Subject: Single-column lift for draining scrap cars

We equip car-dismantling yards and want to offer a single-column electro-hydraulic lift. It is bolted to the floor and holds a scrap car overhead while a worker drains its fluids. We expect to build 60 a year. Price matters, but yards pay for a lift that lasts, so aim for the middle of the market.

A fork truck sets the car down side-on to the column. Cars weigh up to 3,000 kg and are up to 1.7 m wide, with sills 1.1 to 1.35 m apart. The centre of gravity can lie 200 mm off the middle along the car's length. The sills may be no higher than 650 mm for loading and must reach at least 1.85 m for the work. A full rise may take 40 s, a full descent 20 s.

Nothing of the lift may stand above 3.7 m. Its base may cover 1.25 m by 1.0 m of an existing concrete slab, 250 mm thick. The lift must weigh under 1.2 t, so that a yard's fork truck can place it. The hall is unheated, dirty and oily. The supply is 400 V three-phase, 16 A.

People stand under the car. A burst hose or a power cut must not let it drop, and it must come down by hand without power. Gaps beside moving parts must follow ISO 13854, and the descent must not catch feet. The operator stands clear of the car and holds a button for as long as it moves.

Brake fluid is drawn off at all four wheels while the car is up. The suction points must travel with the car and connect to our draining station's vacuum pump.

We are steel fabricators. We cut, weld and do small turning and milling, but we can't machine a whole welded frame, and our lathe takes about one metre between centres.

# The design

**What a three-tonne car does to one column**

1. **Lever.** The rests are centred 850 mm in front of the cylinders. A 1.7 m body needs 850 mm of half width, 100 to the column's front and 50 of room, so its middle sits 1,000 mm out. The moment is 29.4 kN × 1.0 m, plus about 1 for the cradle: 30.4 kN m. I size for that.
2. **Offset.** I take 270 mm along the car instead of 200, because fork drivers are not exact. That twists the carriage sideways with 29.4 × 0.27 = 7.9 kN m.

**Lifting without chains**

3. **Two cylinders, acting directly.** A 2:1 chain would halve the 1,530 mm stroke but double the force from 32 to 64 kN. It also adds chains to inspect. A single direct cylinder would need a 71 mm bore in the middle, where the carriage's column belongs. Two of 50 mm bore flank that column at 118 mm.
4. **Barrels ride, rods stand.** With standing barrels, the carriage would have to reach above them even when lowered. Inverted, each barrel passes up through the carriage and pushes it near its foot. The rod stands on the mast foot, with 3 mm of float each way.
5. **Rod 35 mm.** Pinned at both ends over 1,658 mm it buckles at π²EI/L² = 55 kN. The relief valve allows 22.6 kN per rod, and a rod that holds the car alone carries 32 kN. The rod halves the area on its side, so descent runs about twice as fast as the rise.

**Guiding a load that always leans forward**

6. **Rollers.** Guides 685 mm apart carry 30.4/0.685 = 44 kN at each level. Sliding blocks at a friction of 0.15 would cost 13 kN, or 34 bar on top of the 82 bar that the load needs. Four 107.7 mm rollers run inside two channels instead, at 22 kN each.
7. **Shimmed side pads.** The welded mast can't be machined. A greased polyamide pad in each roller hub is therefore shimmed to the measured width, 2 mm each way. It carries 7.94/0.685 = 11.6 kN on a 60 mm face, or 4.1 MPa.
8. **Uprights 149 × 60 × 20 mm, S355.** Each has a section modulus of 164 cm³, so 15.2 kN m gives 93 MPa.

**A cradle that leaves the underside open**

9. **Spine and four arms.** A frame round the car would block the worker. A 160 × 120 × 10 box spine with 140 × 80 × 8 arms leaves the floor free, and hollow sections keep the mass down. With the car 1,000 mm out, its front sill presses with 14.7 kN, at most 1,675 mm out. Where the spine leaves its root plates, 1,195 mm behind that, this gives 82 MPa. With the 270 mm offset, the worst arm carries 10.1 kN at 665 mm, or 62 MPa.
10. **Upright rests.** Plates on the arm ends cross the sills, so nothing has to be adjusted to their spacing. The front pair has teeth.

**Standing on a small base**

11. **Anchored plate, 1,100 × 905 mm.** The car's middle lies 615 mm beyond its front edge, so weight alone can't hold it. The tipping moment is 18.1 kN m. If the plate turns about that edge, each rear anchor pulls 6.6 kN with the car centred sideways. The 270 mm offset adds to that on one side; whether eight M20 anchors hold is open.
12. **Bolted mast.** Eight M16 bolts take the moment at 250 mm pitch, about 30 kN in each of the four loaded ones, or 38 in the outermost with the offset; the proof load of class 8.8 is 91. Gussets clamped between cheeks by four M20 bolts stiffen the joint. Shims fill the 3 mm left on each side.

**Oil, and what holds the car**

13. **Power.** A 4.2 cm³ pump gives 11.7 l/min, or 50 mm/s up; I rate it at 45. At the 115 bar relief the oil carries 11.7 × 115/600 = 2.2 kW, so a 3 kW, 6.5 A motor fits the supply.
14. **Holding valves on the barrels.** They are piped rigidly, so a burst hose lies outside the locked oil. One cylinder alone needs 164 bar to hold the car; the valves are set to 210. At that pressure the barrel's mean hoop stress is 21 × 50/(2 × 5) = 105 MPa. A burst valve in each cap guards the pipe between cap and valve.
15. **No power.** A screw override opens the lowering way. The hand pump moves 3.06 l at 9 cm³ a stroke: 340 strokes for the full height.

**Fingers, feet and hoses**

16. **Gaps.** Ties, yokes, screen and switch bracket stand 25 mm off the mast's back, so the carriage passes them with 29.5 mm or more. Descent stops 125 mm early. A separate button, with a beeper, releases the rest.
17. **Hoses.** Two DN10 hoses climb a post behind the mast and hang in loops of 77 mm radius; their limit is 65. Suction tubes along the spine fall 1.5° toward the mast. Four hoses with cups hang from them, and two couplings on the post take the station's hoses.
18. **Free-standing pedestal.** It holds motor, tank, switchgear and buttons, 1.2 m behind the car's flank, and its desk faces away from the mast. Beside the base, with its desk toward the car, it would leave 100 mm before the flank and put the operator under the load. Its right shell and hood come off for service.

**Making 60 a year**

- Plates: laser-cut S355, no dies. The tread plates are DC01, embossed on the turret punch. Threads that matter are tapped after welding.
- Beams, mast and posts: sawn sections.
- Caps, heads, pistons and glands: turned. The glands are ductile iron.
- Barrels: bought honed tube. Head and barrel are honed in line after welding, which draws the bore in.
- Rods: ground, hardened bar, too long for the lathe, so foot and thread must be made outside. Both end faces are ground square, and the piston seats on one.
- Pedestal: laser-cut, folded sheet.
- Bought: rollers, seals, valves, pump, motor, tank, control box and fittings.

**Assembly and service**

1. Weld and paint base, mast, carriage and barrels. The bare roller hubs are the last weld before paint, in a jig.
2. Build the cylinders. Push them up through the carriage and screw their split flanges under the seats.
3. Fit block, valves and rigid pipes.
4. Bolt the mast to the base, shim the cheeks and fit the limit switches.
5. Measure the mast, shim the pads, lower the carriage in from above and bolt the rod feet.
6. Fit suction lines, post fittings and covers, then the pedestal. Lay the hoses, fill, bleed and check the reliefs.
7. For service, a cylinder draws out upward once its pipes, lower banjo, hoses, rod bolt and flange halves are off.

**Check against the brief**

- 3,000 kg, 1.7 m wide, 200 mm off the middle: mast, spine and arms as worked above reach 93 MPa against a yield of 345, without the mast's side bending, which is to be worked out; lifting it, above all with cold oil, is to be tested, and is missed at 0 °C.
- Sills 1.1 to 1.35 m apart: met; with the car 1,000 mm out, the rests take 0.96 to 1.49 m.
- Loading height 650 mm: met, 572 after the final descent.
- Working height 1.85 m: met, 2.08 at the lower rests.
- 40 s up, 20 s down: 34 and 17 at rated speed; to be timed. At 10 °C the empty cradle needs 58 bar to sink at full speed, of 65 allowed, so at 0 °C it misses the 20 s until thinner oil is in.
- Below 3.7 m: met, 3,316 mm over the bleed screws.
- Base 1.25 × 1.0 m: met. The hoses' slack lies on the floor behind it.
- Under 1.2 t: about 1,080 kg estimated without catch and guards; to be weighed with them.
- Slab: anchor pull to be proved on site.
- 400 V, 16 A: met.
- Burst hose, power cut and hand lowering: provided; to be tested. With the catch, hand lowering is open until its release is worked out.
- ISO 13854: missed at the limit switch noses (2.5 mm), at the foot ribs, and where the carriage runs beside the front covers and the uprights (5 mm). Ties, yokes and screen keep their distance. Roller blinds above and below the spine and a screen round the mast's back and foot must keep hands out, yet leave the suction couplings on the post in reach; their room beside the hoses, and in the 50 mm between column and car, is to be worked out.
- Feet: early stop provided; to be tested.
- Hold-to-run controls: met, the push buttons are momentary.
- Operator clear of the car: met. The pedestal's middle lies 1,090 mm behind the cylinders and the flank 150 in front of them, so whoever presses the buttons or works the hand pump on its back stands 1.2 m behind the flank and sees the car beside him. The 1.5 m of slack in the hoses allows another place, to be tried on site.
- Four suction points that travel with the car: met; their reach to each wheel is to be tested. The buyer must name the station's coupling.
- Middle price: not costed.
- A lift that lasts: not shown; the buyer must give the lifts a day, then weld fatigue can be worked out.
- Dirty, oily hall: open. The rods have wipers and the control box is IP65, but its inlet is only IP44 and must give way to an IP67 one; grit in tracks and vents needs a trial.

Weak spots:

- There is no mechanical latch; the valves alone hold the car. A sprung pawl must catch a toothed bar on the mast, as one rod alone has only 55/32 = 1.7 against buckling; its release without power is to be worked out.
- In oil at 10 °C I expect about 111 bar against a relief of 115, so colder starts need a test. At 0 °C it is twice as thick, and the hose takes some 8 bar more: 119, which stalls a full load. VG 15 must replace VG 32, once checked for the pump in summer.
- The roller tracks are unhardened and will roll in; the mast needs harder ones.
- The suction loops have only 30 mm to spare; a longer run is to be worked out.
- The drain hoses touch the floor when the cradle is down; hooks must hold them higher.

To do next; none of it is in the model that follows, and all of it holds up its release:

1. Draw the catch and prove it under load.
2. Guard the mast.
3. Try the thinner oil cold.
4. Settle tracks, hoses and anchors.

design.py (build123d, millimetres) builds the pieces and their assembly, and ends with product, the parts list, where each made piece names the folder of its shop programs. Its other words: bodies: what moves as one, the first standing still; joins: how the copies of a body hold; joints: a tree, each at 0 in the pose drawn; stops: copies that meet at the end of a range; couples: gears, screws, belts and cables; cables: drawn only; order: each copy with the way it comes from, and how far; show: about six seconds of the product at work; stands: false if it is held, hung or bolted down; mounted: what a wall, door or bench holds; carries: the load of its use; yearly: how many are made in a year; spec: the ratings, loads, sizes and flows of such a product; drives: what moves each axis; tools: tool points with their payload; tolerances: datums, sizes and fits that matter, by piece. Part 1 of 4:

FILE: design.py
"""Single-column electro-hydraulic lift for draining scrap cars: 3,000 kg, fixed base, control pedestal."""

import math

from build123d import *


# ---------------------------------------------------------------- sizes
# x runs along the cross beams, y from the cradle to the mast; the origin lies on the floor between the cylinders.
# Heights are those of the raised cradle.
STROKE, BEAM_TOP, HEIGHT = 1530, 1980, 3300
PAYLOAD_KG = 3000  # with the carriage, 82 bar on the pistons
OIL = "ISO VG 32"
# With friction, lines and valves, the rated load rises at 103 bar in oil of 20 C, and at 111 in oil of 10 C with the car 270 off the middle.
# The empty cradle sinks at full speed at 40 bar, or 58 in oil of 10 C. One holding valve alone holds the car.
RELIEF_BAR, LOWERING_BAR, HOLD_BAR = 115, 65, 210  # overload relief, relief of the lowering line, and holding valves
SIDES = (1, -1)  # right, left
LIGHT, MEDIUM, HEAVY, THICK = 8, 10, 15, 20  # plate thicknesses
CLEAR = {3: 3.4, 4: 4.5, 5: 5.5, 6: 6.6, 8: 9, 12: 13.5, 16: 17.5, 20: 22}  # ISO 273 medium
WASHER_T = {6: 1.6, 12: 2.5, 16: 3, 20: 3}  # ISO 7089
G14, G14_PITCH, G18, G18_PITCH = 13.157, 1.337, 9.728, 0.907  # ISO 228 pipe threads G1/4 and G1/8
G38, G38_PITCH = 16.662, 1.337  # ISO 228 pipe thread G3/8
PORT_DEPTH, OIL_WAY, MAIN_WAY = 12, 6, 8  # the main way carries the oil of both cylinders
HOSE_D, HOSE_BEND, SHORT_HOSE_D, SUCTION_HOSE_D = 16, 65, 12, 12  # SAE 100R17 DN10 and its least bend radius, DN6, and vacuum hose

# Base
BASE_W, BASE_H, BASE_BEAM_W, BASE_WALL = 920, 100, 160, 10
WELL_FRONT, WELL_REAR = -200, 335
BASE_FRONT, BASE_REAR, BASE_TOP = WELL_FRONT - BASE_BEAM_W, WELL_REAR + BASE_BEAM_W, THICK + BASE_H
FLANGE_W, FLANGE_LIP, FLANGE_R = 1100, 25, 35
ANCHOR_X, ANCHOR_Y, ANCHOR_SLIT = 510, (-320, -65, 200, 455), 3  # the cut runs in from the edge to each hole
BASE_RIB_Y, BASE_RIB_W, BASE_RIB_H = 68, 80, 95
BASE_WEB_Y = (-110, BASE_RIB_Y, 245)  # under the tread plates
CHEEK_TOP, CHEEK_RAKE, CHEEK_BOLT_Y, CHEEK_BOLT_Z, REAR_CHEEK_Y = 245, 20, (-120, 300), 200, 200
CHEEK_PLAY, SHIM_W, SHIM_H, GUSSET_HOLE = 3, 50, 64, 26  # each side of a gusset; shims fill what the weldments leave
GUTTER_W, GUTTER_FROM = 30, 295  # drains the well under the rear beam
TREAD_W, TREAD_L, TREAD_T, TREAD_PITCH, TREAD_LUG, TREAD_LUG_H = 172, 820, 3, 38, (28, 4), 2
TREAD_COUNT = (4, 19)

# Mast
MAST_W, MAST_TOP, MAST_FOOT = 500, 2435, 2 * THICK
ROLLER_D, HUB_D, ROLLER_W, ROLLER_PLAY = 107.7, 60, 31, 1.3  # roller bearing for lift masts
# A car 270 off the middle presses two side pads on the webs with 11.6 kN each, or 4.1 MPa.
PAD_D, PAD_T, PAD_SHIM, PAD_PLAY, SIDE_PLAY = 62, 12, 2, 0.2, 0.3  # side pad in the roller's hub, shimmed to the mast
UPRIGHT_W, UPRIGHT_WALL = 60, 20
UPRIGHT_D = round(ROLLER_D + ROLLER_PLAY) + 2 * UPRIGHT_WALL
MAST_X, MAST_Y = MAST_W / 2, UPRIGHT_D / 2
SPACER_W, SPACER_T = 50, 25  # all that crosses the back of the mast stands off it, so that no finger is sheared (ISO 13854)
SPACER_X, MAST_BACK = MAST_X - UPRIGHT_W + SPACER_W / 2, MAST_Y + SPACER_T
CHEEK_X = MAST_X + 2 * HEAVY + CHEEK_PLAY
FOOT_FRONT, FOOT_REAR, FOOT_X, FOOT_NECK = -165, 295, 220, 88
FOOT_BOLTS = [(s * x, y) for s in SIDES for x in (130, 190) for y in (-125, 125)]
FOOT_RIB_W, FOOT_RIB_H, COVER_TAP = 130, 150, 9
GUSSET_FOOT, GUSSET_TOP, GUSSET_KNEE, GUSSET_FRONT, GUSSET_REAR = 150, 895, 800, -168, 332
GUSSET_EYE, GUSSET_EYE_D, GUSSET_BOLT = (30, 570), 60, (35, 865)
TIE_H, TIE_D, TIE_WALL = 120, 60, 10
SHELF_Z, MIDDLE_YOKE_Z, TOP_YOKE_Z = 1475, 2040, 2405
SPACER_Z = SHELF_Z - TIE_H
SPACER_L = MIDDLE_YOKE_Z - SPACER_Z
LUG_X, LUG_FRONT, YOKE_REAR, SHELF_REAR = 318, -55, 170, 255
POST_W, POST_D, POST_WALL, POST_Y, POST_TOP = 80, 80, 6, 240, 1010  # hose post
TWIN_W, TWIN_H, TWIN_HALF, HOSE_PITCH = 53, 30, 13, 29  # twin clamps DIN 3015-3, group 2
TWIN_REAR_Z, TWIN_FRONT_Z = (450, 850), 980  # up the back of the post, and down its front
COUPLING_Y, COUPLING_Z = 222, 965  # suction couplings, in the sides of the post
PRESSURE_LOOP, SUCTION_TURN = 1170, (88, 850)  # free length between post and carriage; y and z where a suction hose has turned upward
HOLDER_X, HOLDER_Z = MAST_X - UPRIGHT_WALL / 2, {1: (950, 1150), -1: (550, 950, 1150)}  # cable clips behind each upright
HOLDER_REACH, HOLDER_T, HOLDER_LINING, HOLDER_TAP, SIGNAL_D = 16, 1, 1.5, 10.5, 6
COVER_T, COVER_IN, COVER_OUT, COVER_FOOT, COVER_TOP, COVER_SLOPE = 3, 73, 233, 197, 1755, 72
COVER_SCREW_X, COVER_SCREW_Z = 215, [295 + 336 * k for k in range(5)]

# Carriage and cradle
COLUMN_W, COLUMN_WALL, COLUMN_FRONT, COLUMN_FOOT, COLUMN_TOP = 120, 10, -100, 1625, 2590
COLUMN_X, COLUMN_REAR = COLUMN_W / 2, COLUMN_FRONT + COLUMN_W
SPINE_H, SPINE_WALL, SPINE_NOSE = 160, 10, -1515
ARM_H, ARM_W, ARM_WALL, ARM_END, FRONT_ARM_Y, REAR_ARM_Y = 140, 80, 8, 720, -1465, -240
SPINE_Z, ARM_Z = BEAM_TOP - SPINE_H / 2, BEAM_TOP - ARM_H / 2
NOSE_TOP_W, NOSE_FOOT_W, NOSE_RISE = 132, 110, 14
FRONT_RISE, REAR_RISE, CORNER_DROP, CORNER_FRONT, CORNER_REAR, CORNER_LIP, CORNER_FOOT_W = 122, 105, 8, -280, 148, 62, 150
WINDOW_H, DRAIN_R, TOOTH_R, TOOTH_PITCH = 120, 6, 8, 27
PARK, PARK_D, PARK_MOUTH = (-118, -14), 12, 10  # notch for the suction cup, from the middle of the arm
PARK_FLARE, PARK_LIP_R = 15, 3  # its lead-in
HAUNCH_ANGLE, HAUNCH_RUN, KEEL_ANGLE, KEEL_RUN = 31, 220, 17, 340
ROOT_FRONT, ROOT_EYE, ROOT_EYE_D = -480, (-385, 1885), 40
ROOT_X, ARM_SEAM = COLUMN_X + LIGHT, 6  # the rear arms reach through the root plates to the spine; the weld fills the gap
WING_FRONT, WING_IN, WING_BACK, WING_X, WING_H, WING_RISE = -64, -54, 47, 165, 130, 50
WING_FOOT = (COLUMN_FOOT, 2310)
AXLE_Z = [z + WING_H / 2 for z in WING_FOOT]
AXLE_Y = (ROLLER_PLAY / 2, -ROLLER_PLAY / 2)  # the lower rollers bear on the rear flanges, the upper ones on the front flanges
GUIDE_Z = (WING_FOOT[1], WING_FOOT[1] + 100)  # decks of the upper wings
HEAD_SLOT, HEAD_SLOT_Z, WING_SLOT, WING_SLOT_Z = (36, 14), 2520, (56, 16), (58, 148)
WING_WINDOW, WING_WINDOW_Z = (66, 66), 58  # a spanner reaches the rod-side banjo
ARCH_W, ARCH_H = 80, 70  # the hoses curve away through the back plates
COLUMN_CLAMP_Z, SOLE_Y, SOLE_W = (1790, 2250), -60, 50  # hose clamps behind the column and clips under it
COLLAR_D, COLLAR_W, HUB_L = 71, 9, 16  # of the roller's hub
AXLE_X = WING_X + THICK
ROLLER_X = AXLE_X + COLLAR_W
PAD_X = MAST_X - UPRIGHT_WALL - SIDE_PLAY - PAD_T
FLAG_X, FLAG_Z, FLAG_W, FLAG_H, FLAG_T, FOOT_GUARD = -150, AXLE_Z[0], 40, WING_H, 5, 125
TOP_GUARD = 6  # the rise is switched off this far before the pistons meet the glands
SWITCH_Z = (FLAG_Z + FLAG_H / 2 - TOP_GUARD, FLAG_Z - FLAG_H / 2 - STROKE + FOOT_GUARD)
SWITCH_D, SWITCH_L, SWITCH_GAP, SWITCH_TRIM, BRACKET_L, BRACKET_H = 18, 60, 2.5, 18, 115, 54  # M18 inductive switch
SWITCH_Y = WING_BACK + HEAVY + FLAG_T + SWITCH_GAP
SCREEN_W, SCREEN_H, SCREEN_WINDOW = 440, 427, (60, 80)  # it reaches from the shelf to the upper tie
JUNCTION_AT, JUNCTION, JUNCTION_SCREW = (-150, 150), (64, 70, 100), 20
SHELF_HOLES, SHELF_HOLE_D = [(-215, 200), (140, 200)], 20  # cable ways

# Cylinders: bore 50, rod 35; heights of the inner pieces count from the gland's outer face
CYL_X, BORE, BARREL_D, ROD_D = 118, 50, 60, 35
GLAND_Z, GLAND_L, GLAND_RIM, GLAND_D = 1610, 80, 10, 70
GLAND_THREAD, GLAND_PITCH, GLAND_THREAD_END, GLAND_PILOT_END, GLAND_NOSE_D = 56, 2, 32, 50, 44
GLAND_PLAY, ROD_PLAY, PIN_CIRCLE, PIN_D, PIN_DEPTH = 0.08, 0.4, 58, 6, 6
O_RING_AT, O_RING_GROOVE = 43, (45.2, 4)  # root diameter and width
WIPER_AT, WIPER_GROOVE, WIPER_MOUTH, ROD_SEAL_AT, ROD_SEAL_GROOVE = 3, (43, 4), 41, 14, (43, 7)
ROD_GUIDE_AT, ROD_GUIDE_GROOVE = (26, 65), (39, 9.7)
HEAD_Z, HEAD_D, HEAD_L, HEAD_SOCKET, HEAD_FLAT, HEAD_PORT, HEAD_FLAT_FROM = GLAND_Z + GLAND_RIM, 75, 64, 4, 35, 48, 34
NECK_D, NECK_AT, NECK_PLAY = 66, 7, 0.5  # the carriage rests on the lower shoulder of the head's neck
HONE_STOCK, HONED_D, HONE_L = 0.15, 50.05, 120  # the head's seat and the barrel's end are honed in line after welding
HEAD_THREAD_L, HEAD_RELIEF, GLAND_RELIEF = 24, (56.5, 5), (53, 4)
PORT_RELIEF, BARREL_LEAD = (52, 38.5, 58, 3), (0.7, 2)  # the piston seal passes port and barrel mouth unhurt
CAP_PLAY, HEAD_PLAY, PISTON_FIT = 0.2, 0.6, 0.05
CAP_L, CAP_SPIGOT, CAP_FLAT, CAP_PORT, CAP_RECESS = 30, 10, 28, 17, (42, 2)
BARREL_Z = HEAD_Z + HEAD_L - HEAD_SOCKET
BARREL_L = HEIGHT - CAP_L - BARREL_Z
PISTON_Z = GLAND_Z + GLAND_L
PISTON_L = HEIGHT - CAP_L - CAP_SPIGOT - STROKE - PISTON_Z
PISTON_D, PISTON_SOCKET, PISTON_POCKET = 49.6, 8, (26, 19)
PISTON_SEAL_GROOVE, GUIDE_GROOVE, GUIDE_AT = (39, 4.2), (47, 5.6), 11
ROD_L, ROD_TAP = PISTON_Z + PISTON_SOCKET - MAST_FOOT, 36
ROD_FOOT_D, ROD_FOOT_L, ROD_LEAD_L, ROD_SINK = 34, 33, 3, 23  # the seals pass the countersunk cross hole unsqueezed, and then climb a ramp
SOCKET_D, SOCKET_L, SOCKET_BORE, SOCKET_BOLT, ROD_EYE, SOCKET_DRAIN = 58, 35, 40, 19, 17, 5  # the foot floats 3 each way
MOUNT_W, MOUNT_D, MOUNT_T, MOUNT_SPLIT, MOUNT_PITCH = 88, 86, 12, 2, 68  # split flange
MOUNT_Z, DECK_HOLE = HEAD_Z + NECK_AT, HEAD_D + 2  # with the flange off, the cylinder draws up through the decks
SEAT_Z = MOUNT_Z + MOUNT_T
PIPE_D, PIPE_WALL, PIPE_R, PIPE_SLOT = 10, 1.5, 25, 26  # ISO 8434-1 series 10L
BANJO_H, BANJO_D, NUT_AF, NUT_REACH, PIPE_SEAT, BURST_H = 24, 22, 19, 30, 16, 12
PIPE_UNION_Z, PIPE_UNION_L, BLEED_L = 3140, 20, 20  # union in the cap pipe, between its seats; bleed screw, 16 above the cap
CAP_PIPE_Y, HEAD_PIPE_Y = -CAP_FLAT - BURST_H - BANJO_H / 2, -HEAD_FLAT - BANJO_H / 2
VALVE_W, VALVE_D, VALVE_H, VALVE_Z, VALVE_PORT = 26, 50, 110, 2725, 22
VALVE_X = CYL_X - BARREL_D / 2 - VALVE_W / 2
VALVE_HOSE_X, VALVE_HOSE_Y, VALVE_HOSE_Z, FERRULE_L = 34, (-16, 16), 20, 45
BLOCK_W, BLOCK_D, BLOCK_H, BLOCK_Z, BLOCK_GALLERY = 120, 50, 50, 2490, 29  # distribution block, behind the column
BLOCK_PORT_X, BLOCK_PORT_Y, BLOCK_SCREW_X, BLOCK_SCREW_Z, BLOCK_SINK = (48, 16), (-9, 7), 37, 11, (15, 9)  # cap line, rod line
BLOCK_INLET_X = 19
BLOCK_Y = COLUMN_REAR + BLOCK_D / 2

# Suction lines
TUBE_WALL, TUBE_OFF, CLAMP_SCREW, CLAMP_W = 1, 18, 14, 28  # pipe clamps DIN 3015-1
TUBE_X, TUBE_END, TUBE_TAIL, TUBE_TAIL_Z, TUBE_FALL, TUBE_DROP = COLUMN_X + TUBE_OFF, 610, -130, 1825, 1.5, 55
FRONT_TUBE_Y, REAR_TUBE_Y = FRONT_ARM_Y + ARM_W / 2 + TUBE_OFF, REAR_ARM_Y - ARM_W / 2 - TUBE_OFF
RISER, TEE_SEAT, SPINE_CLAMP_Y, ARM_CLAMP_X, TAP_SPOUT = 66, 12, (-1275, -600), 570, (45, 30)
TEE_Y = REAR_TUBE_Y - RISER * math.sin(math.radians(TUBE_FALL))

# Pedestal, in its own frame: x across, y from front to back
PED_AT, PED_TURN = (-1085, 1090), -90  # it stands free, 1.2 m behind the car's flank, with its desk away from the mast
PED_W, PED_D, PED_FEET, PED_FLOOR_T, SHEET, SHEET_R = 246, 276, 22, 8, 2, 2
PED_X, PED_Y, PED_FLOOR = PED_W / 2, PED_D / 2, PED_FEET + PED_FLOOR_T
PED_FOOT, APRON_TOP = (108, 123), 225
HOOD_FOOT, HOOD_EDGE, HOOD_SLOPE, HOOD_LIP, HOOD_PLAY = 210, 745, 15, 34, 2
HOOD_X, HOOD_Y = PED_X + HOOD_PLAY, PED_Y + HOOD_PLAY + SHEET
SKIRT_Z, SKIRT_KNEE, SKIRT_TOE, SKIRT_RISE = 635, -10, 45, 14
GRIP_HOLE, GRIP_AT = (28, 66), (-85, 268)
HOOD_SCREW_SIDE, HOOD_SCREW_REAR, HOOD_HOLE, HOOD_WASHER = (123, 627), (80, 798), 9, (15, 5.3, 2)  # the holes leave 2 each way; DIN 7349 washer
LAP_W, LAP_TAB = 28, (63, 310, 350)  # the shells lap inside each other's walls; width, foot and top of a tab on the rear lap
SHELL_SCREW_RIGHT = [(122, 60), (88, 330), (122, 330), (122, 560)]
SHELL_SCREW_LEFT = [(-122, 70), (-122, 180)]
LEGEND, LEGEND_T, BUTTON_HOLE, BUTTON_THREAD = (200, 200), 1, 22.5, 22  # IEC 60947-5-1 holes
PANEL_Y = -5  # middle of the legend plate
CONTROLS = {"Up button": (-60, -60), "Final descent button": (-60, 0), "Down button": (-60, 60),
            "Supply lamp": (0, 0), "Trip lamp": (55, -60), "Emergency stop": (50, 55)}
UNIT_Y, TANK, TANK_R, TANK_Y, TANK_SCREW = -46, (220, 210, 220), 28, -20, 80
SIGHT_AT, SIGHT_HOLE = (-72, 163), 30  # level glass in the tank's front; heights count from the tank's floor
SPOUT_AT, SPOUT_Y, SPOUT_D = (50, 11), -148, 21  # the drain reaches out past the pedestal's floor
NECK_X, NECK_Y, NECK_Z, FILLER_D, FILLER_SLOT = -88, 190, (197, 205, 245), 28, (36, 72)  # the filler rises behind the pedestal
MANIFOLD, MANIFOLD_SCREW = (150, 150, 80), 67
MANIFOLD_Z = PED_FLOOR + TANK[2]
MOTOR_D, MOTOR_L, MOTOR_CIRCLE, MOTOR_SPIGOT, MOTOR_SHAFT, SHAFT_L = 176, 285, 115, 95, 24, 50  # IEC 90 B14
PUMP, PUMP_SCREW, PUMP_SHAFT = (70, 70, 85), 26, 12
SOLENOID_SCREWS = [(a * 20.25, b * 15.5) for a in SIDES for b in SIDES]  # ISO 4401-03
OUTLET_X, OUTLET_Z, OUTLET_HOLE, OUTLET_LEAN, GROMMET_HOLE = (8, 50), MANIFOLD_Z + MANIFOLD[2] / 2, 30, 20, 25
RELIEF_Y, HAND_PUMP_X, HAND_PUMP_D, HAND_PUMP_HOLE, COIL_AXIS = (0, 38), -40, 36, 44, 22
OVERRIDE_X = MANIFOLD[0] / 2 + COIL_AXIS  # a key reaches the lowering coil's manual override
STANDOFF, STANDOFF_HOLE, CLINCH_HOLE = 8, {3: 4.2, 4: 7.1}, 6.4  # self-clinching fasteners
GLAND_AT, SHELL_EARTH_AT, HOOD_EARTH_AT, EARTH_D, GLAND_HOLE = (85, 205), (85, 720), (0, -72), 5, 0.5
VENT, VENT_PITCH, VENT_COUNT, VENT_AT = (60, 6), 14, 9, ((40, 120), (-15, 735))

# Control box, let into the pedestal's back; in its own frame x runs to the right as seen from behind, y up and z toward its door
CASE_W, CASE_H, CASE_D, CASE_Y, CASE_Z, CASE_R, CASE_RIM, GASKET_T = 200, 300, 120, 46, 495, 6, 12, 2
CASE_FLANGE, CASE_SCREW, DOOR_SCREW, HINGE_Y = (232, 340), (80, 161), (-93, 110), 100
DOOR_Z = CASE_D - SHEET
RAIL_Y, RAIL_L, RAIL_SCREW_X = -55, 172, (-45, 45)  # EN 60715 rail 35 x 7.5
BREAKER_X, CONTACTOR_X, SUPPLY_X = 58, 6, -55
BOARD, BOARD_T, BOARD_Y, BOARD_SCREW = (160, 90), 1.6, 90, (75, 40)
# No two plugs have the same number of poles
BOARD_PLUGS = {"Supply": ((11, -30), 2), "Valve": ((58, -30), 3), "Limits": ((34, -30), 4), "Switchgear": ((-45, -30), 5), "Desk": ((-20, 30), 6)}
PLUG_H, PLUG_PITCH, PLUG_PIN, FUSE_AT, FUSE_PEG = 16, 3.96, 1.7, (25, 3), 2.7  # JST VH headers, 5 x 20 fuse holder
INLET_AT, INLET_HOLE, INLET_SCREW, ISOLATOR_AT, BEEPER_AT = (-45, 90), 46, 26, (45, 90), (-65, 22)  # IEC 60309 inlet, main switch and beeper, in the door
ENTRY_Z, ENTRIES = 56, {"Motor": (70, 20), "Desk": (25, 20), "Valve": (-25, 16), "Limits": (-70, 16)}  # place and thread in the top
CASE_EARTHS, BACK_EARTH_AT, DOOR_EARTH_AT = ((40, 20), (-30, 20)), (-88, 120), (0, 2)
LOOM_D, LOOM_Y, LOOM_DOOR_X, LOOM_BOX_Z, LOOM_BIGHT = 14, 52, 62, 32, 42  # the door's wires: a clip on the door, one in the box, and a bight between


# ---------------------------------------------------------------- sketches and places
def tan(degrees):
    return math.tan(math.radians(degrees))


def outline(*corners):
    """A plate's outline through (x, y) or (x, y, corner radius)."""
    with BuildSketch() as sketch:
        with BuildLine():
            Polyline([c[:2] for c in corners], close=True)
        make_face()
        for x, y, radius in (c for c in corners if len(c) == 3):
            fillet(sketch.vertices().sort_by_distance((x, y, 0))[0], radius)
    face = sketch.face()
    return face if face.normal_at().Z > 0 else -face


def half_section(*corners):
    """The half section of a turned piece through (diameter, height)."""
    return Plane.XZ * outline(*[(d / 2, z) for d, z in corners])


def box_section(width, depth, wall):
    """Hot-finished hollow section, EN 10210."""
    with BuildSketch() as sketch:
        RectangleRounded(width, depth, 1.5 * wall)
        RectangleRounded(width - 2 * wall, depth - 2 * wall, 0.5 * wall, mode=Mode.SUBTRACT)
    return sketch.sketch


def ring(outer, inner):
    with BuildSketch() as sketch:
        Circle(outer / 2)
        Circle(inner / 2, mode=Mode.SUBTRACT)
    return sketch.sketch


def hexagon(across_flats, bore=0):
    with BuildSketch() as sketch:
        RegularPolygon(across_flats / 2, 6, major_radius=False)
        if bore:
            Circle(bore / 2, mode=Mode.SUBTRACT)
    return sketch.sketch


def facing(point, way):
    """A plane at the point whose z looks along the way."""
    return Plane(origin=point, z_dir=way)


def drilled(point, way, d, depth):
    """A blind hole with the drill's point, from the point on the face along the way."""
    return facing(point, way) * Solid.revolve(half_section((0, 0), (d, 0), (d, depth), (0, depth + 0.3 * d)), 360, Axis.Z)


def tapped(point, way, d, pitch, depth):
    """A blind thread at its major diameter, with the core hole 1.5 pitches deeper."""
    core, end = round(d - pitch, 1), depth + 1.5 * pitch
    section = half_section((0, 0), (d, 0), (d, depth), (core, depth), (core, end), (0, end + 0.3 * core))
    return facing(point, way) * Solid.revolve(section, 360, Axis.Z)


def put(point, way=(0, 0, 1), x_way=None):
    return Location(Plane(origin=point, z_dir=way, x_dir=x_way))


def lengthwise(side, x, thickness, y=0, z=0):
    """The place of a plate that is drawn in y and z, with its inner face at x on that side."""
    return put((x if side > 0 else -x - thickness, y, z), (1, 0, 0), (0, 1, 0))


def crosswise(side, y, thickness, x=0, z=0):
    """The place of a plate that is drawn in x and z, with its front face at y; the left one is turned round."""
    return put((side * x, y + thickness * (side > 0), z), (0, -side, 0), (side, 0, 0))


def outward(side, x, y, z):
    """The place of a piece whose z points away from the middle."""
    return put((side * x, y, z), (side, 0, 0), (0, side, 0))


UP, DOWN, LEFT, RIGHT, FRONT, BACK = (0, 0, 1), (0, 0, -1), (-1, 0, 0), (1, 0, 0), (0, -1, 0), (0, 1, 0)
ON_FLOOR = (Align.CENTER, Align.CENTER, Align.MIN)
HANGING = (Align.CENTER, Align.CENTER, Align.MAX)


# ---------------------------------------------------------------- base
def make_floor_flange():
    with BuildPart() as flange:
        with BuildSketch():
            with Locations((0, (BASE_FRONT + BASE_REAR) / 2)):
                RectangleRounded(FLANGE_W, BASE_REAR - BASE_FRONT + 2 * FLANGE_LIP, FLANGE_R)
            with Locations((0, GUTTER_FROM)):
                RectangleRounded(GUTTER_W, 2 * BASE_BEAM_W, 10, align=(Align.CENTER, Align.MIN), mode=Mode.SUBTRACT)
            with Locations([(s * FLANGE_W / 2, y) for s in SIDES for y in ANCHOR_Y]):
                Rectangle(FLANGE_W - 2 * ANCHOR_X, ANCHOR_SLIT, mode=Mode.SUBTRACT)
        extrude(amount=THICK)
        with Locations([(s * ANCHOR_X, y) for s in SIDES for y in ANCHOR_Y]):
            Hole(CLEAR[20] / 2)  # M20 floor anchors
        with Locations(FOOT_BOLTS):
            Hole(16 / 2)  # tapped for the mast foot
    return flange.part


def make_base_beam():
    with BuildPart() as beam:
        extrude(box_section(BASE_BEAM_W, BASE_H, BASE_WALL), BASE_W - 2 * MEDIUM)
    return beam.part


def make_base_end():
    with BuildPart() as plate:
        extrude(outline((BASE_FRONT, 0), (BASE_REAR, 0), (BASE_REAR, BASE_H, 15), (BASE_FRONT, BASE_H, 15)), MEDIUM)
    return plate.part


def make_base_rib():
    with BuildPart() as rib:
        extrude(outline((0, 0), (BASE_RIB_W, 0), (BASE_RIB_W, 10), (10, BASE_RIB_H), (0, BASE_RIB_H)), HEAVY)
    return rib.part


def make_base_web():
    with BuildPart() as web:
        width = BASE_W / 2 - MEDIUM - CHEEK_X
        extrude(outline((15, 0), (width - 15, 0), (width, 15), (width, BASE_H), (0, BASE_H), (0, 15)), THICK)
    return web.part


def cheek(front, rear):
    """A cheek that holds the mast's gusset: raked where it ends at the front beam."""
    top, rake = CHEEK_TOP - THICK, CHEEK_RAKE * (front == WELL_FRONT)
    nose = [(front + rake, top, 5), (front, BASE_H)] if rake else [(front, top, 5)]
    with BuildPart() as plate:
        extrude(outline((front, 0), (rear, 0), (rear, top, 5), *nose), HEAVY)
        with Locations([(y, CHEEK_BOLT_Z - THICK) for y in CHEEK_BOLT_Y if front < y < rear]):
            Hole(CLEAR[20] / 2)
    return plate.part


def make_outer_cheek():
    return cheek(WELL_FRONT, WELL_REAR)


def make_front_cheek():
    return cheek(WELL_FRONT, -FOOT_NECK - 4)


def make_rear_cheek():
    return cheek(REAR_CHEEK_Y, WELL_REAR)


def make_cheek_shim():
    """Drops over the cheek bolt, which lies on the origin; cut in thicknesses from 1 to 6 and picked to suit."""
    with BuildPart() as shim:
        with BuildSketch():
            with Locations((0, SHIM_H / 2 - SHIM_W / 2)):
                RectangleRounded(SHIM_W, SHIM_H, 4)
            Circle(CLEAR[20] / 2, mode=Mode.SUBTRACT)
            Rectangle(CLEAR[20], SHIM_H, align=(Align.CENTER, Align.MAX), mode=Mode.SUBTRACT)
        extrude(amount=CHEEK_PLAY)
    return shim.part


TREAD_LUGS = [((i - (TREAD_COUNT[0] - 1) / 2) * TREAD_PITCH, (k - (TREAD_COUNT[1] - 1) / 2) * TREAD_PITCH, 45 if (i + k) % 2 else 135)
              for k in range(TREAD_COUNT[1]) for i in range(TREAD_COUNT[0])]


def make_tread_plate():
    with BuildPart() as lug:
        with BuildSketch():
            SlotOverall(TREAD_LUG[0] + 2 * TREAD_LUG_H, TREAD_LUG[1] + 2 * TREAD_LUG_H)
        extrude(amount=TREAD_LUG_H, taper=45)
    with BuildPart() as plate:
        Box(TREAD_W, TREAD_L, TREAD_T, align=ON_FLOOR)
        with Locations([Location((x, y, TREAD_T), angle) for x, y, angle in TREAD_LUGS]):
            add(lug.part)
        with Locations([Location((x, y, 0), angle) for x, y, angle in TREAD_LUGS]):
            add(lug.part, mode=Mode.SUBTRACT)
    return plate.part


# ---------------------------------------------------------------- mast
def make_mast_foot():
    half = [(FOOT_X, FOOT_FRONT, 15), (FOOT_X, -FOOT_NECK, 10), (MAST_X, -FOOT_NECK), (MAST_X, FOOT_NECK), (FOOT_X, FOOT_NECK, 10), (FOOT_X, FOOT_REAR, 15)]
    with BuildPart() as foot:
        extrude(outline(*half, *[(-x, *rest) for x, *rest in reversed(half)]), THICK)
        with Locations(FOOT_BOLTS):
            Hole(CLEAR[16] / 2)
    return foot.part


def upright_holes(side):
    """Tapped holes of an upright as (point, way, thread, pitch, depth); its back lies on x = 0."""
    covers = [((side * (COVER_SCREW_X - MAST_X), -MAST_Y, z - MAST_FOOT), BACK, 6, 1, COVER_TAP) for z in COVER_SCREW_Z]
    clips = [((side * (HOLDER_X - MAST_X), MAST_Y, z - MAST_FOOT), FRONT, 6, 1, HOLDER_TAP) for z in HOLDER_Z[side]]
    return covers + clips + [((0, GUSSET_BOLT[0], GUSSET_BOLT[1] - MAST_FOOT), (-side, 0, 0), 12, 1.75, UPRIGHT_WALL)]


def upright(side):
    with BuildPart() as channel:
        with BuildSketch():
            with Locations((-side * UPRIGHT_W / 2, 0)):
                Rectangle(UPRIGHT_W, UPRIGHT_D)
            with Locations((-side * (UPRIGHT_W / 2 + UPRIGHT_WALL), 0)):
                Rectangle(UPRIGHT_W, UPRIGHT_D - 2 * UPRIGHT_WALL, mode=Mode.SUBTRACT)
        extrude(amount=MAST_TOP - MAST_FOOT)
        add([tapped(*hole) for hole in upright_holes(side)], mode=Mode.SUBTRACT)
    return channel.part


def make_right_upright():
    return upright(1)


def make_left_upright():
    return upright(-1)


def make_gusset():
    knee, top, low = GUSSET_KNEE - GUSSET_FOOT, GUSSET_TOP - GUSSET_FOOT, CHEEK_TOP - GUSSET_FOOT
    with BuildPart() as gusset:
        extrude(outline((GUSSET_FRONT, 0, 10), (GUSSET_REAR, 0, 10), (GUSSET_REAR, low), (MAST_Y - 6, knee, 30), (MAST_Y - 6, top, 10),
                        (5, top, 10), (-58, knee, 60), (GUSSET_FRONT, low)), HEAVY)
        with Locations([(y, CHEEK_BOLT_Z - GUSSET_FOOT) for y in CHEEK_BOLT_Y]):
            Hole(GUSSET_HOLE / 2)
        with Locations((GUSSET_EYE[0], GUSSET_EYE[1] - GUSSET_FOOT)):
            Hole(GUSSET_EYE_D / 2)  # plug weld
        with Locations((GUSSET_BOLT[0], GUSSET_BOLT[1] - GUSSET_FOOT)):
            Hole(CLEAR[12] / 2)
    return gusset.part


def make_foot_rib():
    with BuildPart() as rib:
        extrude(outline((0, 0), (0, FOOT_RIB_H), (-20, FOOT_RIB_H), (-FOOT_RIB_W, 10), (-FOOT_RIB_W, 0)), MEDIUM)
    return rib.part


def spacer(length):
    with BuildPart() as bar:
        Box(SPACER_W, SPACER_T, length, align=ON_FLOOR)
    return bar.part


def make_tie_spacer():
    return spacer(SPACER_L)


def make_switch_spacer():
    return spacer(BRACKET_H)


def make_mast_tie():
    with BuildPart() as tie:
        extrude(box_section(TIE_D, TIE_H, TIE_WALL), MAST_W - 2 * LIGHT)
    return tie.part


def make_tie_cap():
    with BuildPart() as cap:
        with BuildSketch():
            RectangleRounded(TIE_D - 4, TIE_H - 4, 1.5 * TIE_WALL - 2)
        extrude(amount=LIGHT)
        Hole(LIGHT / 2)  # vent
    return cap.part


def yoke(rear, lugs, on_spacers=False):
    """A plate that wraps the back of the mast, with a lug for a tool arm on the sides named; between the uprights it stands back from the carriage."""
    def half(side):
        x = MAST_X + 0.25 * (side in lugs)
        step_x = MAST_X - UPRIGHT_W + (SPACER_W + 0.5) * on_spacers
        seat = [(step_x, MAST_BACK) if on_spacers else (step_x, MAST_BACK, 10), (step_x, MAST_Y), (x, MAST_Y)]
        end = [(x, LUG_FRONT), (LUG_X, LUG_FRONT + 25, 35), (LUG_X, rear, 45)] if side in lugs else [(x, rear, 20)]
        return [(side * x, *rest) for x, *rest in seat + end]
    with BuildPart() as plate:
        extrude(outline(*half(1), *reversed(half(-1))), HEAVY)
    return plate.part


JUNCTION_SCREWS = [(JUNCTION_AT[0] + s * JUNCTION_SCREW, JUNCTION_AT[1] + 50) for s in SIDES]


def make_shelf_yoke():
    with BuildPart() as shelf:
        add(yoke(SHELF_REAR, SIDES, on_spacers=True))
        with Locations(SHELF_HOLES):
            Hole(SHELF_HOLE_D / 2)
        with Locations(JUNCTION_SCREWS):
            Hole(5 / 2)
    return shelf.part


def make_middle_yoke():
    return yoke(YOKE_REAR, (1,))


def make_top_yoke():
    return yoke(YOKE_REAR, SIDES)


TWIN_SEATS = [*[(1, z) for z in TWIN_REAR_Z], (-1, TWIN_FRONT_Z)]
POST_DRAIN = ((0, POST_D / 2, 12), FRONT, 8)
POST_HOLES = ([((0, face * POST_D / 2, z - MAST_FOOT), (0, -face, 0), 8, 1.25) for face, z in TWIN_SEATS]
              + [((s * POST_W / 2, COUPLING_Y - POST_Y, COUPLING_Z - MAST_FOOT), (-s, 0, 0), G18, G18_PITCH) for s in SIDES])


def make_hose_post():
    with BuildPart() as post:
        extrude(box_section(POST_W, POST_D, POST_WALL), POST_TOP - MAST_FOOT)
        for point, way, d, *_ in POST_HOLES + [POST_DRAIN]:
            with Locations(facing(point, way)):
                Cylinder(d / 2, POST_WALL + 1, align=ON_FLOOR, mode=Mode.SUBTRACT)
    return post.part


def make_rod_socket():
    with BuildPart() as socket:
        revolve(half_section((SOCKET_BORE, 0), (SOCKET_D, 0), (SOCKET_D, SOCKET_L - 1), (SOCKET_D - 2, SOCKET_L),
                             (SOCKET_BORE + 4, SOCKET_L), (SOCKET_BORE, SOCKET_L - 2)))
        with Locations(facing((0, 0, SOCKET_BOLT), FRONT)):
            Hole(CLEAR[12] / 2)
        with Locations(facing((0, 0, SOCKET_DRAIN), RIGHT)):
            Hole(SOCKET_DRAIN / 2)  # drains; the weld stops beside them
    return socket.part


def make_switch_bracket():
    with BuildPart() as bracket:
        with BuildSketch():
            with Locations((30 - BRACKET_L / 2, 0)):
                RectangleRounded(BRACKET_L, BRACKET_H, 10)
            SlotOverall(SWITCH_D + SWITCH_TRIM, SWITCH_D + 0.5, rotation=90, mode=Mode.SUBTRACT)
        extrude(amount=LIGHT)
    return bracket.part


def make_back_screen():
    """Shuts the back of the mast between shelf and upper tie, and carries the upper limit switch."""
    with BuildPart() as screen:
        with BuildSketch():
            add(outline((-SCREEN_W / 2, 0), (SCREEN_W / 2, 0), (SCREEN_W / 2, SCREEN_H, 15), (-SCREEN_W / 2, SCREEN_H, 15)))
            with Locations((FLAG_X, SWITCH_Z[0] - SHELF_Z - HEAVY)):
                SlotOverall(SWITCH_D + SWITCH_TRIM, SWITCH_D + 0.5, rotation=90, mode=Mode.SUBTRACT)
            with Locations((FLAG_X + 15, SCREEN_WINDOW[1] / 2 + 15)):
                RectangleRounded(*SCREEN_WINDOW, 8, mode=Mode.SUBTRACT)
        extrude(amount=LIGHT)
    return screen.part


def make_mast_cover():
    top, shoulder = COVER_TOP - COVER_FOOT, COVER_OUT - 28
    with BuildPart() as cover:
        extrude(outline((shoulder, 0, 10), (COVER_OUT, 0, 10), (COVER_OUT, top, 10), (shoulder, top, 10),
                        (COVER_IN, top - COVER_SLOPE, 10), (COVER_IN, COVER_SLOPE, 10)), COVER_T)
        with Locations([(COVER_SCREW_X, z - COVER_FOOT) for z in COVER_SCREW_Z]):
            Hole(7.5 / 2)
    return cover.part


# ---------------------------------------------------------------- carriage and cradle
def tube_z(y):
    """Height of the suction line beside the spine: it falls toward the mast."""
    return TUBE_TAIL_Z + (TUBE_TAIL - y) * tan(TUBE_FALL)


def spine_clamp(side, y):
    """A frame on the suction line, z away from the spine and x toward the clamp's screw."""
    return Plane(origin=(side * TUBE_X, y, tube_z(y)), z_dir=(side, 0, 0), x_dir=(0, tan(TUBE_FALL), 1))


REAR_TUBE_Z = tube_z(TEE_Y) + RISER * math.cos(math.radians(TUBE_FALL))
COLUMN_HOLES = ([((s * BLOCK_SCREW_X, COLUMN_W / 2, BLOCK_Z + BLOCK_SCREW_Z - COLUMN_FOOT), FRONT, 8, 1.25) for s in SIDES]
                + [((0, COLUMN_W / 2, z - COLUMN_FOOT), FRONT, 8, 1.25) for z in COLUMN_CLAMP_Z])
SPINE_HOLES = [((s * COLUMN_X, p.Z - SPINE_Z, COLUMN_FRONT - p.Y), (-s, 0, 0), 6)
               for s in SIDES for p in (spine_clamp(s, y).from_local_coords((CLAMP_SCREW, 0, 0)) for y in SPINE_CLAMP_Y)]


def arm_holes(z):
    """The hole for the pipe clamp, as (point, way, thread), in the right front arm and in the left one, which is turned round; the rear arms swap them."""
    return [((ARM_W / 2, z + CLAMP_SCREW - ARM_Z, ARM_CLAMP_X - COLUMN_X), LEFT, 6), ((-ARM_W / 2, z + CLAMP_SCREW - ARM_Z, ARM_CLAMP_X - COLUMN_X), RIGHT, 6)]


def member(width, depth, wall, length, holes):
    """A length of hollow section with holes through one wall."""
    with BuildPart() as tube:
        extrude(box_section(width, depth, wall), length)
        for point, way, d, *_ in holes:
            with Locations(facing(point, way)):
                Cylinder(d / 2, wall + 1, align=ON_FLOOR, mode=Mode.SUBTRACT)
    return tube.part


def make_column():
    return member(COLUMN_W, COLUMN_W, COLUMN_WALL, COLUMN_TOP - COLUMN_FOOT, COLUMN_HOLES)


SUCTION_X = 40  # the suction hoses pass beside the loops of the pressure hoses
SOLE_SCREWS = [(s * (SUCTION_X - HOLDER_REACH), 0) for s in SIDES]


def make_column_sole():
    """Bridges the column's foot, and carries the clips of the suction hoses."""
    with BuildPart() as sole:
        with BuildSketch():
            RectangleRounded(COLUMN_W - COLUMN_WALL, SOLE_W, 5)
        extrude(amount=LIGHT)
        with Locations(SOLE_SCREWS):
            Hole(6 / 2)
    return sole.part


def make_spine():
    return member(COLUMN_W, SPINE_H, SPINE_WALL, COLUMN_FRONT - SPINE_NOSE, SPINE_HOLES)


FRONT_ARM_HOLES, REAR_ARM_HOLES = arm_holes(tube_z(FRONT_TUBE_Y)), arm_holes(REAR_TUBE_Z)


def make_right_front_arm():
    return member(ARM_W, ARM_H, ARM_WALL, ARM_END - COLUMN_X, FRONT_ARM_HOLES[:1])


def make_left_front_arm():
    return member(ARM_W, ARM_H, ARM_WALL, ARM_END - COLUMN_X, FRONT_ARM_HOLES[1:])


def make_right_rear_arm():
    return member(ARM_W, ARM_H, ARM_WALL, ARM_END - COLUMN_X, REAR_ARM_HOLES[1:])


def make_left_rear_arm():
    return member(ARM_W, ARM_H, ARM_WALL, ARM_END - COLUMN_X, REAR_ARM_HOLES[:1])


def make_nose_plate():
    top = SPINE_H / 2 + NOSE_RISE
    with BuildPart() as nose:
        extrude(outline((-NOSE_FOOT_W / 2, -SPINE_H / 2, 10), (NOSE_FOOT_W / 2, -SPINE_H / 2, 10), (NOSE_TOP_W / 2, top - 12, 10),
                        (NOSE_TOP_W / 2 - 25, top, 20), (25 - NOSE_TOP_W / 2, top, 20), (-NOSE_TOP_W / 2, top - 12, 10)), MEDIUM)
    return nose.part


def corner_plate(rise, teeth):
    """The rest for the car's sill, about the middle of its arm; the arm's end stays open and drains."""
    top, foot = ARM_H / 2 + rise, -ARM_H / 2 - CORNER_DROP
    funnel = [(0, PARK_MOUTH / 2), (-PARK_D / 2, PARK_MOUTH / 2), (-PARK_D / 2 - 60, PARK_MOUTH / 2 + 60 * tan(PARK_FLARE))]
    with BuildPart() as plate:
        with BuildSketch() as face:
            add(outline((-CORNER_FOOT_W / 2, foot, 15), (CORNER_FOOT_W / 2, foot, 15), (CORNER_REAR, top - CORNER_LIP, 30),
                        (CORNER_REAR, top, 6), (CORNER_FRONT, top, 6), (CORNER_FRONT, top - CORNER_LIP, 30)))
            RectangleRounded(ARM_W - 2 * ARM_WALL, WINDOW_H, 5, mode=Mode.SUBTRACT)
            with Locations((0, -WINDOW_H / 2)):
                Circle(DRAIN_R, mode=Mode.SUBTRACT)
            with Locations(PARK):
                Circle(PARK_D / 2, mode=Mode.SUBTRACT)
                add(outline(*funnel, *[(y, -z) for y, z in reversed(funnel)]), mode=Mode.SUBTRACT)
            lips = face.vertices().filter_by(lambda v: PARK_D < math.dist((v.X, v.Y), PARK) < 60)
            fillet([lip for lip in lips if lip.X < PARK[0]], PARK_LIP_R)
            for k in range(teeth):
                with Locations((CORNER_FRONT + (k + 1) * TOOTH_PITCH, top)):
                    Circle(TOOTH_R, mode=Mode.SUBTRACT)
        extrude(amount=MEDIUM)
    return plate.part


def make_front_corner_plate():
    return corner_plate(FRONT_RISE, teeth=3)


def make_rear_corner_plate():
    return corner_plate(REAR_RISE, teeth=0)


def haunch_z(y):
    return BEAM_TOP + (y - COLUMN_FRONT + HAUNCH_RUN) * tan(HAUNCH_ANGLE)


def keel_z(y):
    return BEAM_TOP - SPINE_H - (y - COLUMN_FRONT + KEEL_RUN) * tan(KEEL_ANGLE)


def make_root_plate():
    """Ties the spine to the column; heights count from the column's foot."""
    corners = [(WING_BACK, COLUMN_FOOT), (WING_BACK, haunch_z(-20)), (-20, haunch_z(-20), 20), (ROOT_FRONT, haunch_z(ROOT_FRONT), 15),
               (ROOT_FRONT, keel_z(ROOT_FRONT), 15), (COLUMN_FRONT + 20, keel_z(COLUMN_FRONT + 20), 10), (COLUMN_FRONT + 20, COLUMN_FOOT)]
    with BuildPart() as plate:
        with BuildSketch():
            add(outline(*[(y, z - COLUMN_FOOT, *r) for y, z, *r in corners]))
            with Locations((REAR_ARM_Y, ARM_Z - COLUMN_FOOT)):
                RectangleRounded(ARM_W + 2 * ARM_SEAM, ARM_H + 2 * ARM_SEAM, 1.5 * ARM_WALL + ARM_SEAM, mode=Mode.SUBTRACT)
        extrude(amount=LIGHT)
        with Locations((ROOT_EYE[0], ROOT_EYE[1] - COLUMN_FOOT)):
            Hole(ROOT_EYE_D / 2)  # plug weld
    return plate.part


def haunch_length(run, angle):
    """A sloping plate whose inner face runs from the spine to the column, and whose outer face is flush with the root plates."""
    return run / math.cos(math.radians(angle)) - LIGHT / tan(angle) - LIGHT * tan(angle)


def make_haunch_plate():
    with BuildPart() as plate:
        Box(COLUMN_W, haunch_length(HAUNCH_RUN, HAUNCH_ANGLE), LIGHT, align=(Align.CENTER, Align.MIN, Align.MIN))
    return plate.part


def make_keel_plate():
    with BuildPart() as plate:
        Box(COLUMN_W, haunch_length(KEEL_RUN, KEEL_ANGLE), LIGHT, align=(Align.CENTER, Align.MIN, Align.MIN))
    return plate.part


def make_head_plate():
    top = COLUMN_TOP - WING_FOOT[1]
    with BuildPart() as plate:
        with BuildSketch():
            add(outline((COLUMN_FRONT, 0), (WING_BACK, 0), (WING_BACK, WING_H + 5, 5), (COLUMN_REAR, WING_H + 32, 10),
                        (COLUMN_REAR, top, 10), (COLUMN_FRONT, top)))
            with Locations((COLUMN_REAR - 25, HEAD_SLOT_Z - WING_FOOT[1])):
                SlotOverall(*HEAD_SLOT, rotation=90, mode=Mode.SUBTRACT)  # plug weld
            with Locations([(WING_IN + WING_SLOT[1] / 2 + 3, z) for z in WING_SLOT_Z]):
                SlotOverall(*WING_SLOT, rotation=90, mode=Mode.SUBTRACT)  # slot welds that lead the wing's pull into the column
        extrude(amount=LIGHT)
    return plate.part


def wing_outline():
    return outline((ROOT_X, 0), (AXLE_X, 0, 5), (AXLE_X, WING_H, 5), (ROOT_X + 20, WING_H + WING_RISE, 10), (ROOT_X, WING_H + WING_RISE))


def make_upper_wing():
    with BuildPart() as wing:
        extrude(wing_outline(), MEDIUM)
    return wing.part


def make_lower_wing():
    with BuildPart() as wing:
        with BuildSketch():
            add(wing_outline())
            with Locations((CYL_X, WING_WINDOW_Z)):
                RectangleRounded(*WING_WINDOW, 10, mode=Mode.SUBTRACT)
        extrude(amount=MEDIUM)
    return wing.part


def make_back_plate():
    with BuildPart() as plate:
        with BuildSketch():
            RectangleRounded(2 * AXLE_X, WING_H, 5)
            with Locations((0, -WING_H / 2)):
                RectangleRounded(ARCH_W, 2 * ARCH_H, 20, mode=Mode.SUBTRACT)
        extrude(amount=HEAVY)
    return plate.part


def axle_plate(level, top):
    with BuildPart() as plate:
        extrude(outline((WING_IN, -WING_H / 2), (WING_BACK, -WING_H / 2), (WING_BACK, top), (WING_IN, top)), THICK)
        with Locations((AXLE_Y[level], 0)):
            Hole(HUB_D / 2 + 0.15)
    return plate.part


def make_lower_axle_plate():
    return axle_plate(0, WING_H / 2)


def make_upper_axle_plate():
    return axle_plate(1, WING_H / 2 - 10)


def deck_outline():
    """The deck of a wing about the cylinder's axis. It touches neither barrel nor head, and lets the pipe pass with its nut."""
    with BuildSketch() as deck:
        with Locations(((ROOT_X + WING_X) / 2 - CYL_X, (WING_IN + WING_BACK) / 2)):
            Rectangle(WING_X - ROOT_X, WING_BACK - WING_IN)
        Circle(DECK_HOLE / 2, mode=Mode.SUBTRACT)
        Rectangle(PIPE_SLOT, DECK_HOLE, align=(Align.CENTER, Align.MAX), mode=Mode.SUBTRACT)
    return deck.sketch


def make_seat_plate():
    with BuildPart() as plate:
        extrude(deck_outline(), THICK)
        with GridLocations(MOUNT_PITCH, MOUNT_PITCH, 2, 2):
            Hole(8 / 2)
    return plate.part


def make_guide_plate():
    with BuildPart() as plate:
        extrude(deck_outline(), HEAVY)
    return plate.part


def make_switch_flag():
    with BuildPart() as flag:
        with BuildSketch():
            RectangleRounded(FLAG_W, FLAG_H, 5)
        extrude(amount=FLAG_T)
    return flag.part

# ---------------------------------------------------------------- cylinders
def make_cylinder_barrel():
    with BuildPart() as barrel:
        revolve(half_section((BORE + BARREL_LEAD[0], 0), (BARREL_D, 0), (BARREL_D, BARREL_L), (BORE, BARREL_L),
                             (BORE, HONE_L + 10), (HONED_D, HONE_L), (HONED_D, BARREL_LEAD[1])))  # honed tube, H8; honed again within H9 at the weld
    return barrel.part


def make_cylinder_cap():
    """The shoulder that meets the barrel lies on z = 0."""
    spigot, (recess, sunk) = BORE - CAP_PLAY, CAP_RECESS
    with BuildPart() as cap:
        revolve(half_section((0, sunk - CAP_SPIGOT), (recess, sunk - CAP_SPIGOT), (recess, -CAP_SPIGOT),
                             (spigot - 2, -CAP_SPIGOT), (spigot, 1 - CAP_SPIGOT), (spigot, 0),
                             (BARREL_D - 6, 0), (BARREL_D, 3), (BARREL_D, CAP_L - 2), (BARREL_D - 4, CAP_L), (0, CAP_L)))
        with Locations((0, -CAP_FLAT, 0)):
            Box(BARREL_D, 10, CAP_L, align=(Align.CENTER, Align.MAX, Align.MIN), mode=Mode.SUBTRACT)
        add(drilled((0, 0, -CAP_SPIGOT), UP, OIL_WAY + 2, CAP_SPIGOT + CAP_PORT + 4), mode=Mode.SUBTRACT)
        add(tapped((0, -CAP_FLAT, CAP_PORT), BACK, G14, G14_PITCH, PORT_DEPTH), mode=Mode.SUBTRACT)
        add(drilled((0, -CAP_FLAT, CAP_PORT), BACK, OIL_WAY, CAP_FLAT), mode=Mode.SUBTRACT)
    return cap.part


def port_relief():
    d, low, high, ramp = PORT_RELIEF
    return [(BORE, low), (d, low + ramp), (d, high - ramp), (BORE, high)]


def make_cylinder_head():
    relief_d, relief_l = HEAD_RELIEF
    socket, land = BARREL_D + HEAD_PLAY, HEAD_THREAD_L + relief_l
    with BuildPart() as head:
        revolve(half_section((GLAND_THREAD + 2, 0), (HEAD_D - 2, 0), (HEAD_D, 1), (HEAD_D, HEAD_L - 1), (HEAD_D - 2, HEAD_L),
                             (socket + 2, HEAD_L), (socket, HEAD_L - 1),
                             (socket, HEAD_L - HEAD_SOCKET), (BORE, HEAD_L - HEAD_SOCKET), *reversed(port_relief()),
                             (BORE, land), (BORE + 2, land - 3), (relief_d, land - 3),
                             (relief_d, HEAD_THREAD_L - 3), (GLAND_THREAD, HEAD_THREAD_L - 3), (GLAND_THREAD, 1)))
        extrude(Plane.XY.offset(NECK_AT) * ring(HEAD_D + 2, NECK_D), MOUNT_T + NECK_PLAY, mode=Mode.SUBTRACT)
        with Locations((0, -HEAD_FLAT, HEAD_FLAT_FROM)):
            Box(HEAD_D, 10, HEAD_L, align=(Align.CENTER, Align.MAX, Align.MIN), mode=Mode.SUBTRACT)
        with Locations(facing((0, -HEAD_FLAT, HEAD_PORT), BACK)):
            Cylinder(G14 / 2, HEAD_FLAT, align=ON_FLOOR, mode=Mode.SUBTRACT)
    return head.part


MOUNT_SCREWS = [(MOUNT_PITCH / 2, s * MOUNT_PITCH / 2) for s in SIDES]


def make_cylinder_flange():
    """One half: it lies in the neck of the cylinder's head, and is screwed under the seat plate."""
    x, y = MOUNT_W / 2, MOUNT_D / 2
    with BuildPart() as flange:
        with BuildSketch():
            add(outline((MOUNT_SPLIT, -y), (x, -y, 8), (x, y, 8), (MOUNT_SPLIT, y)))
            Circle((NECK_D + NECK_PLAY) / 2, mode=Mode.SUBTRACT)
        extrude(amount=MOUNT_T)
        with Locations(MOUNT_SCREWS):
            Hole(CLEAR[8] / 2)
    return flange.part


GLAND_GROOVES = [(ROD_SEAL_AT, ROD_SEAL_GROOVE), *[(z, ROD_GUIDE_GROOVE) for z in ROD_GUIDE_AT]]


def make_rod_gland():
    pilot, bore, thread_from = BORE - GLAND_PLAY, ROD_D + ROD_PLAY, GLAND_RIM + GLAND_RELIEF[1]
    with BuildPart() as gland:
        revolve(half_section((WIPER_MOUTH + 2, 0), (GLAND_D - 2, 0), (GLAND_D, 1), (GLAND_D, GLAND_RIM), (GLAND_RELIEF[0], GLAND_RIM), (GLAND_RELIEF[0], thread_from),
                             (GLAND_THREAD, thread_from), (GLAND_THREAD, GLAND_THREAD_END - 1.5),
                             (GLAND_THREAD - 3, GLAND_THREAD_END), (pilot, GLAND_THREAD_END),
                             (pilot, GLAND_PILOT_END - 1), (pilot - 2, GLAND_PILOT_END), (GLAND_NOSE_D, GLAND_PILOT_END),
                             (GLAND_NOSE_D, GLAND_L - 0.5), (GLAND_NOSE_D - 1, GLAND_L),
                             (bore + 1, GLAND_L), (bore, GLAND_L - 0.5), (bore, WIPER_AT + 1), (WIPER_MOUTH, WIPER_AT + 1), (WIPER_MOUTH, 1)))
        extrude(Plane.XY.offset(O_RING_AT - O_RING_GROOVE[1] / 2) * ring(BORE, O_RING_GROOVE[0]), O_RING_GROOVE[1], mode=Mode.SUBTRACT)
        for z, (d, width) in [(WIPER_AT, WIPER_GROOVE)] + GLAND_GROOVES:
            with Locations((0, 0, z)):
                Cylinder(d / 2, width, align=ON_FLOOR, mode=Mode.SUBTRACT)
        add([drilled((s * PIN_CIRCLE / 2, 0, 0), UP, PIN_D, PIN_DEPTH) for s in SIDES], mode=Mode.SUBTRACT)  # for the pin spanner
    return gland.part


PISTON_GROOVES = [(PISTON_L / 2, *PISTON_SEAL_GROOVE), *[(PISTON_L / 2 + s * GUIDE_AT, *GUIDE_GROOVE) for s in SIDES]]


def make_piston():
    socket, (pocket, deep) = ROD_D + PISTON_FIT, PISTON_POCKET
    with BuildPart() as piston:
        revolve(half_section((socket + 1, 0), (PISTON_D - 2, 0), (PISTON_D, 1), (PISTON_D, PISTON_L - 1), (PISTON_D - 2, PISTON_L),
                             (pocket, PISTON_L), (pocket, PISTON_L - deep),
                             (CLEAR[16], PISTON_L - deep), (CLEAR[16], PISTON_SOCKET), (socket, PISTON_SOCKET), (socket, 0.5)))
        for z, d, width in PISTON_GROOVES:
            extrude(Plane.XY.offset(z - width / 2) * ring(BORE, d), width, mode=Mode.SUBTRACT)
    return piston.part


ROD_FOOT = [(ROD_FOOT_D, 0), (ROD_FOOT_D, ROD_FOOT_L), (ROD_D, ROD_FOOT_L + ROD_LEAD_L)]
ROD_TIP = [(ROD_D, ROD_L - 1), (ROD_D - 1, ROD_L)]


def make_piston_rod():
    """Ground bar, f7, hard-chromed. Both ends are ground square: the piston seats on one, and the other stands on the mast foot."""
    with BuildPart() as rod:
        revolve(half_section((0, 0), *ROD_FOOT, *ROD_TIP, (0, ROD_L)))
        add(tapped((0, 0, ROD_L), DOWN, 16, 2, ROD_TAP), mode=Mode.SUBTRACT)
        with Locations([facing((0, s * ROD_D / 2, SOCKET_BOLT), (0, s, 0)) for s in SIDES]):
            CounterSinkHole(ROD_EYE / 2, ROD_SINK / 2, ROD_D / 2, 90)
    return rod.part


def pipe(points, wall):
    """Tube bent through the points."""
    with BuildPart() as tube:
        with BuildLine() as path:
            FilletPolyline(points, radius=PIPE_R)
        with BuildSketch(facing(points[0], Vector(points[1]) - Vector(points[0]))):
            add(ring(PIPE_D, PIPE_D - 2 * wall))
        sweep(path=path.line)
    return tube.part


JOG = CYL_X - VALVE_X
JOG_L = JOG / tan(30)
CAP_PIPE_Z, HEAD_PIPE_Z = VALVE_Z + VALVE_PORT + PIPE_SEAT, HEAD_Z + HEAD_PORT + PIPE_SEAT
CAP_STUB_Z = PIPE_UNION_Z + PIPE_UNION_L / 2
CAP_STUB_L = HEIGHT - CAP_L + CAP_PORT - PIPE_SEAT - CAP_STUB_Z
CAP_PIPE_L, HEAD_PIPE_L = CAP_STUB_Z - PIPE_UNION_L - CAP_PIPE_Z, VALVE_Z - VALVE_PORT - PIPE_SEAT - HEAD_PIPE_Z
CAP_PIPE = [(-JOG, 0, 0), (-JOG, 0, 35), (0, 0, 35 + JOG_L), (0, 0, CAP_PIPE_L)]
HEAD_PIPE = [(0, 0, 0), (0, 0, HEAD_PIPE_L - 35 - JOG_L), (-JOG, 0, HEAD_PIPE_L - 35), (-JOG, 0, HEAD_PIPE_L)]


def make_cap_pipe():
    return pipe(CAP_PIPE, PIPE_WALL)


def make_cap_stub():
    with BuildPart() as tube:
        extrude(ring(PIPE_D, PIPE_D - 2 * PIPE_WALL), CAP_STUB_L)
    return tube.part


def make_head_pipe():
    return pipe(HEAD_PIPE, PIPE_WALL)


BLOCK_OUTLETS = [(s * x, y, BLOCK_H) for s in SIDES for x, y in zip(BLOCK_PORT_X, BLOCK_PORT_Y)]
BLOCK_INLETS = [(s * BLOCK_INLET_X, y, 0) for s, y in zip((-1, 1), BLOCK_PORT_Y)]
BLOCK_PLUGS = [(BLOCK_W / 2, y, BLOCK_GALLERY) for y in BLOCK_PORT_Y]
GALLERY_L = [BLOCK_W / 2 + x + 2 for x in BLOCK_PORT_X]
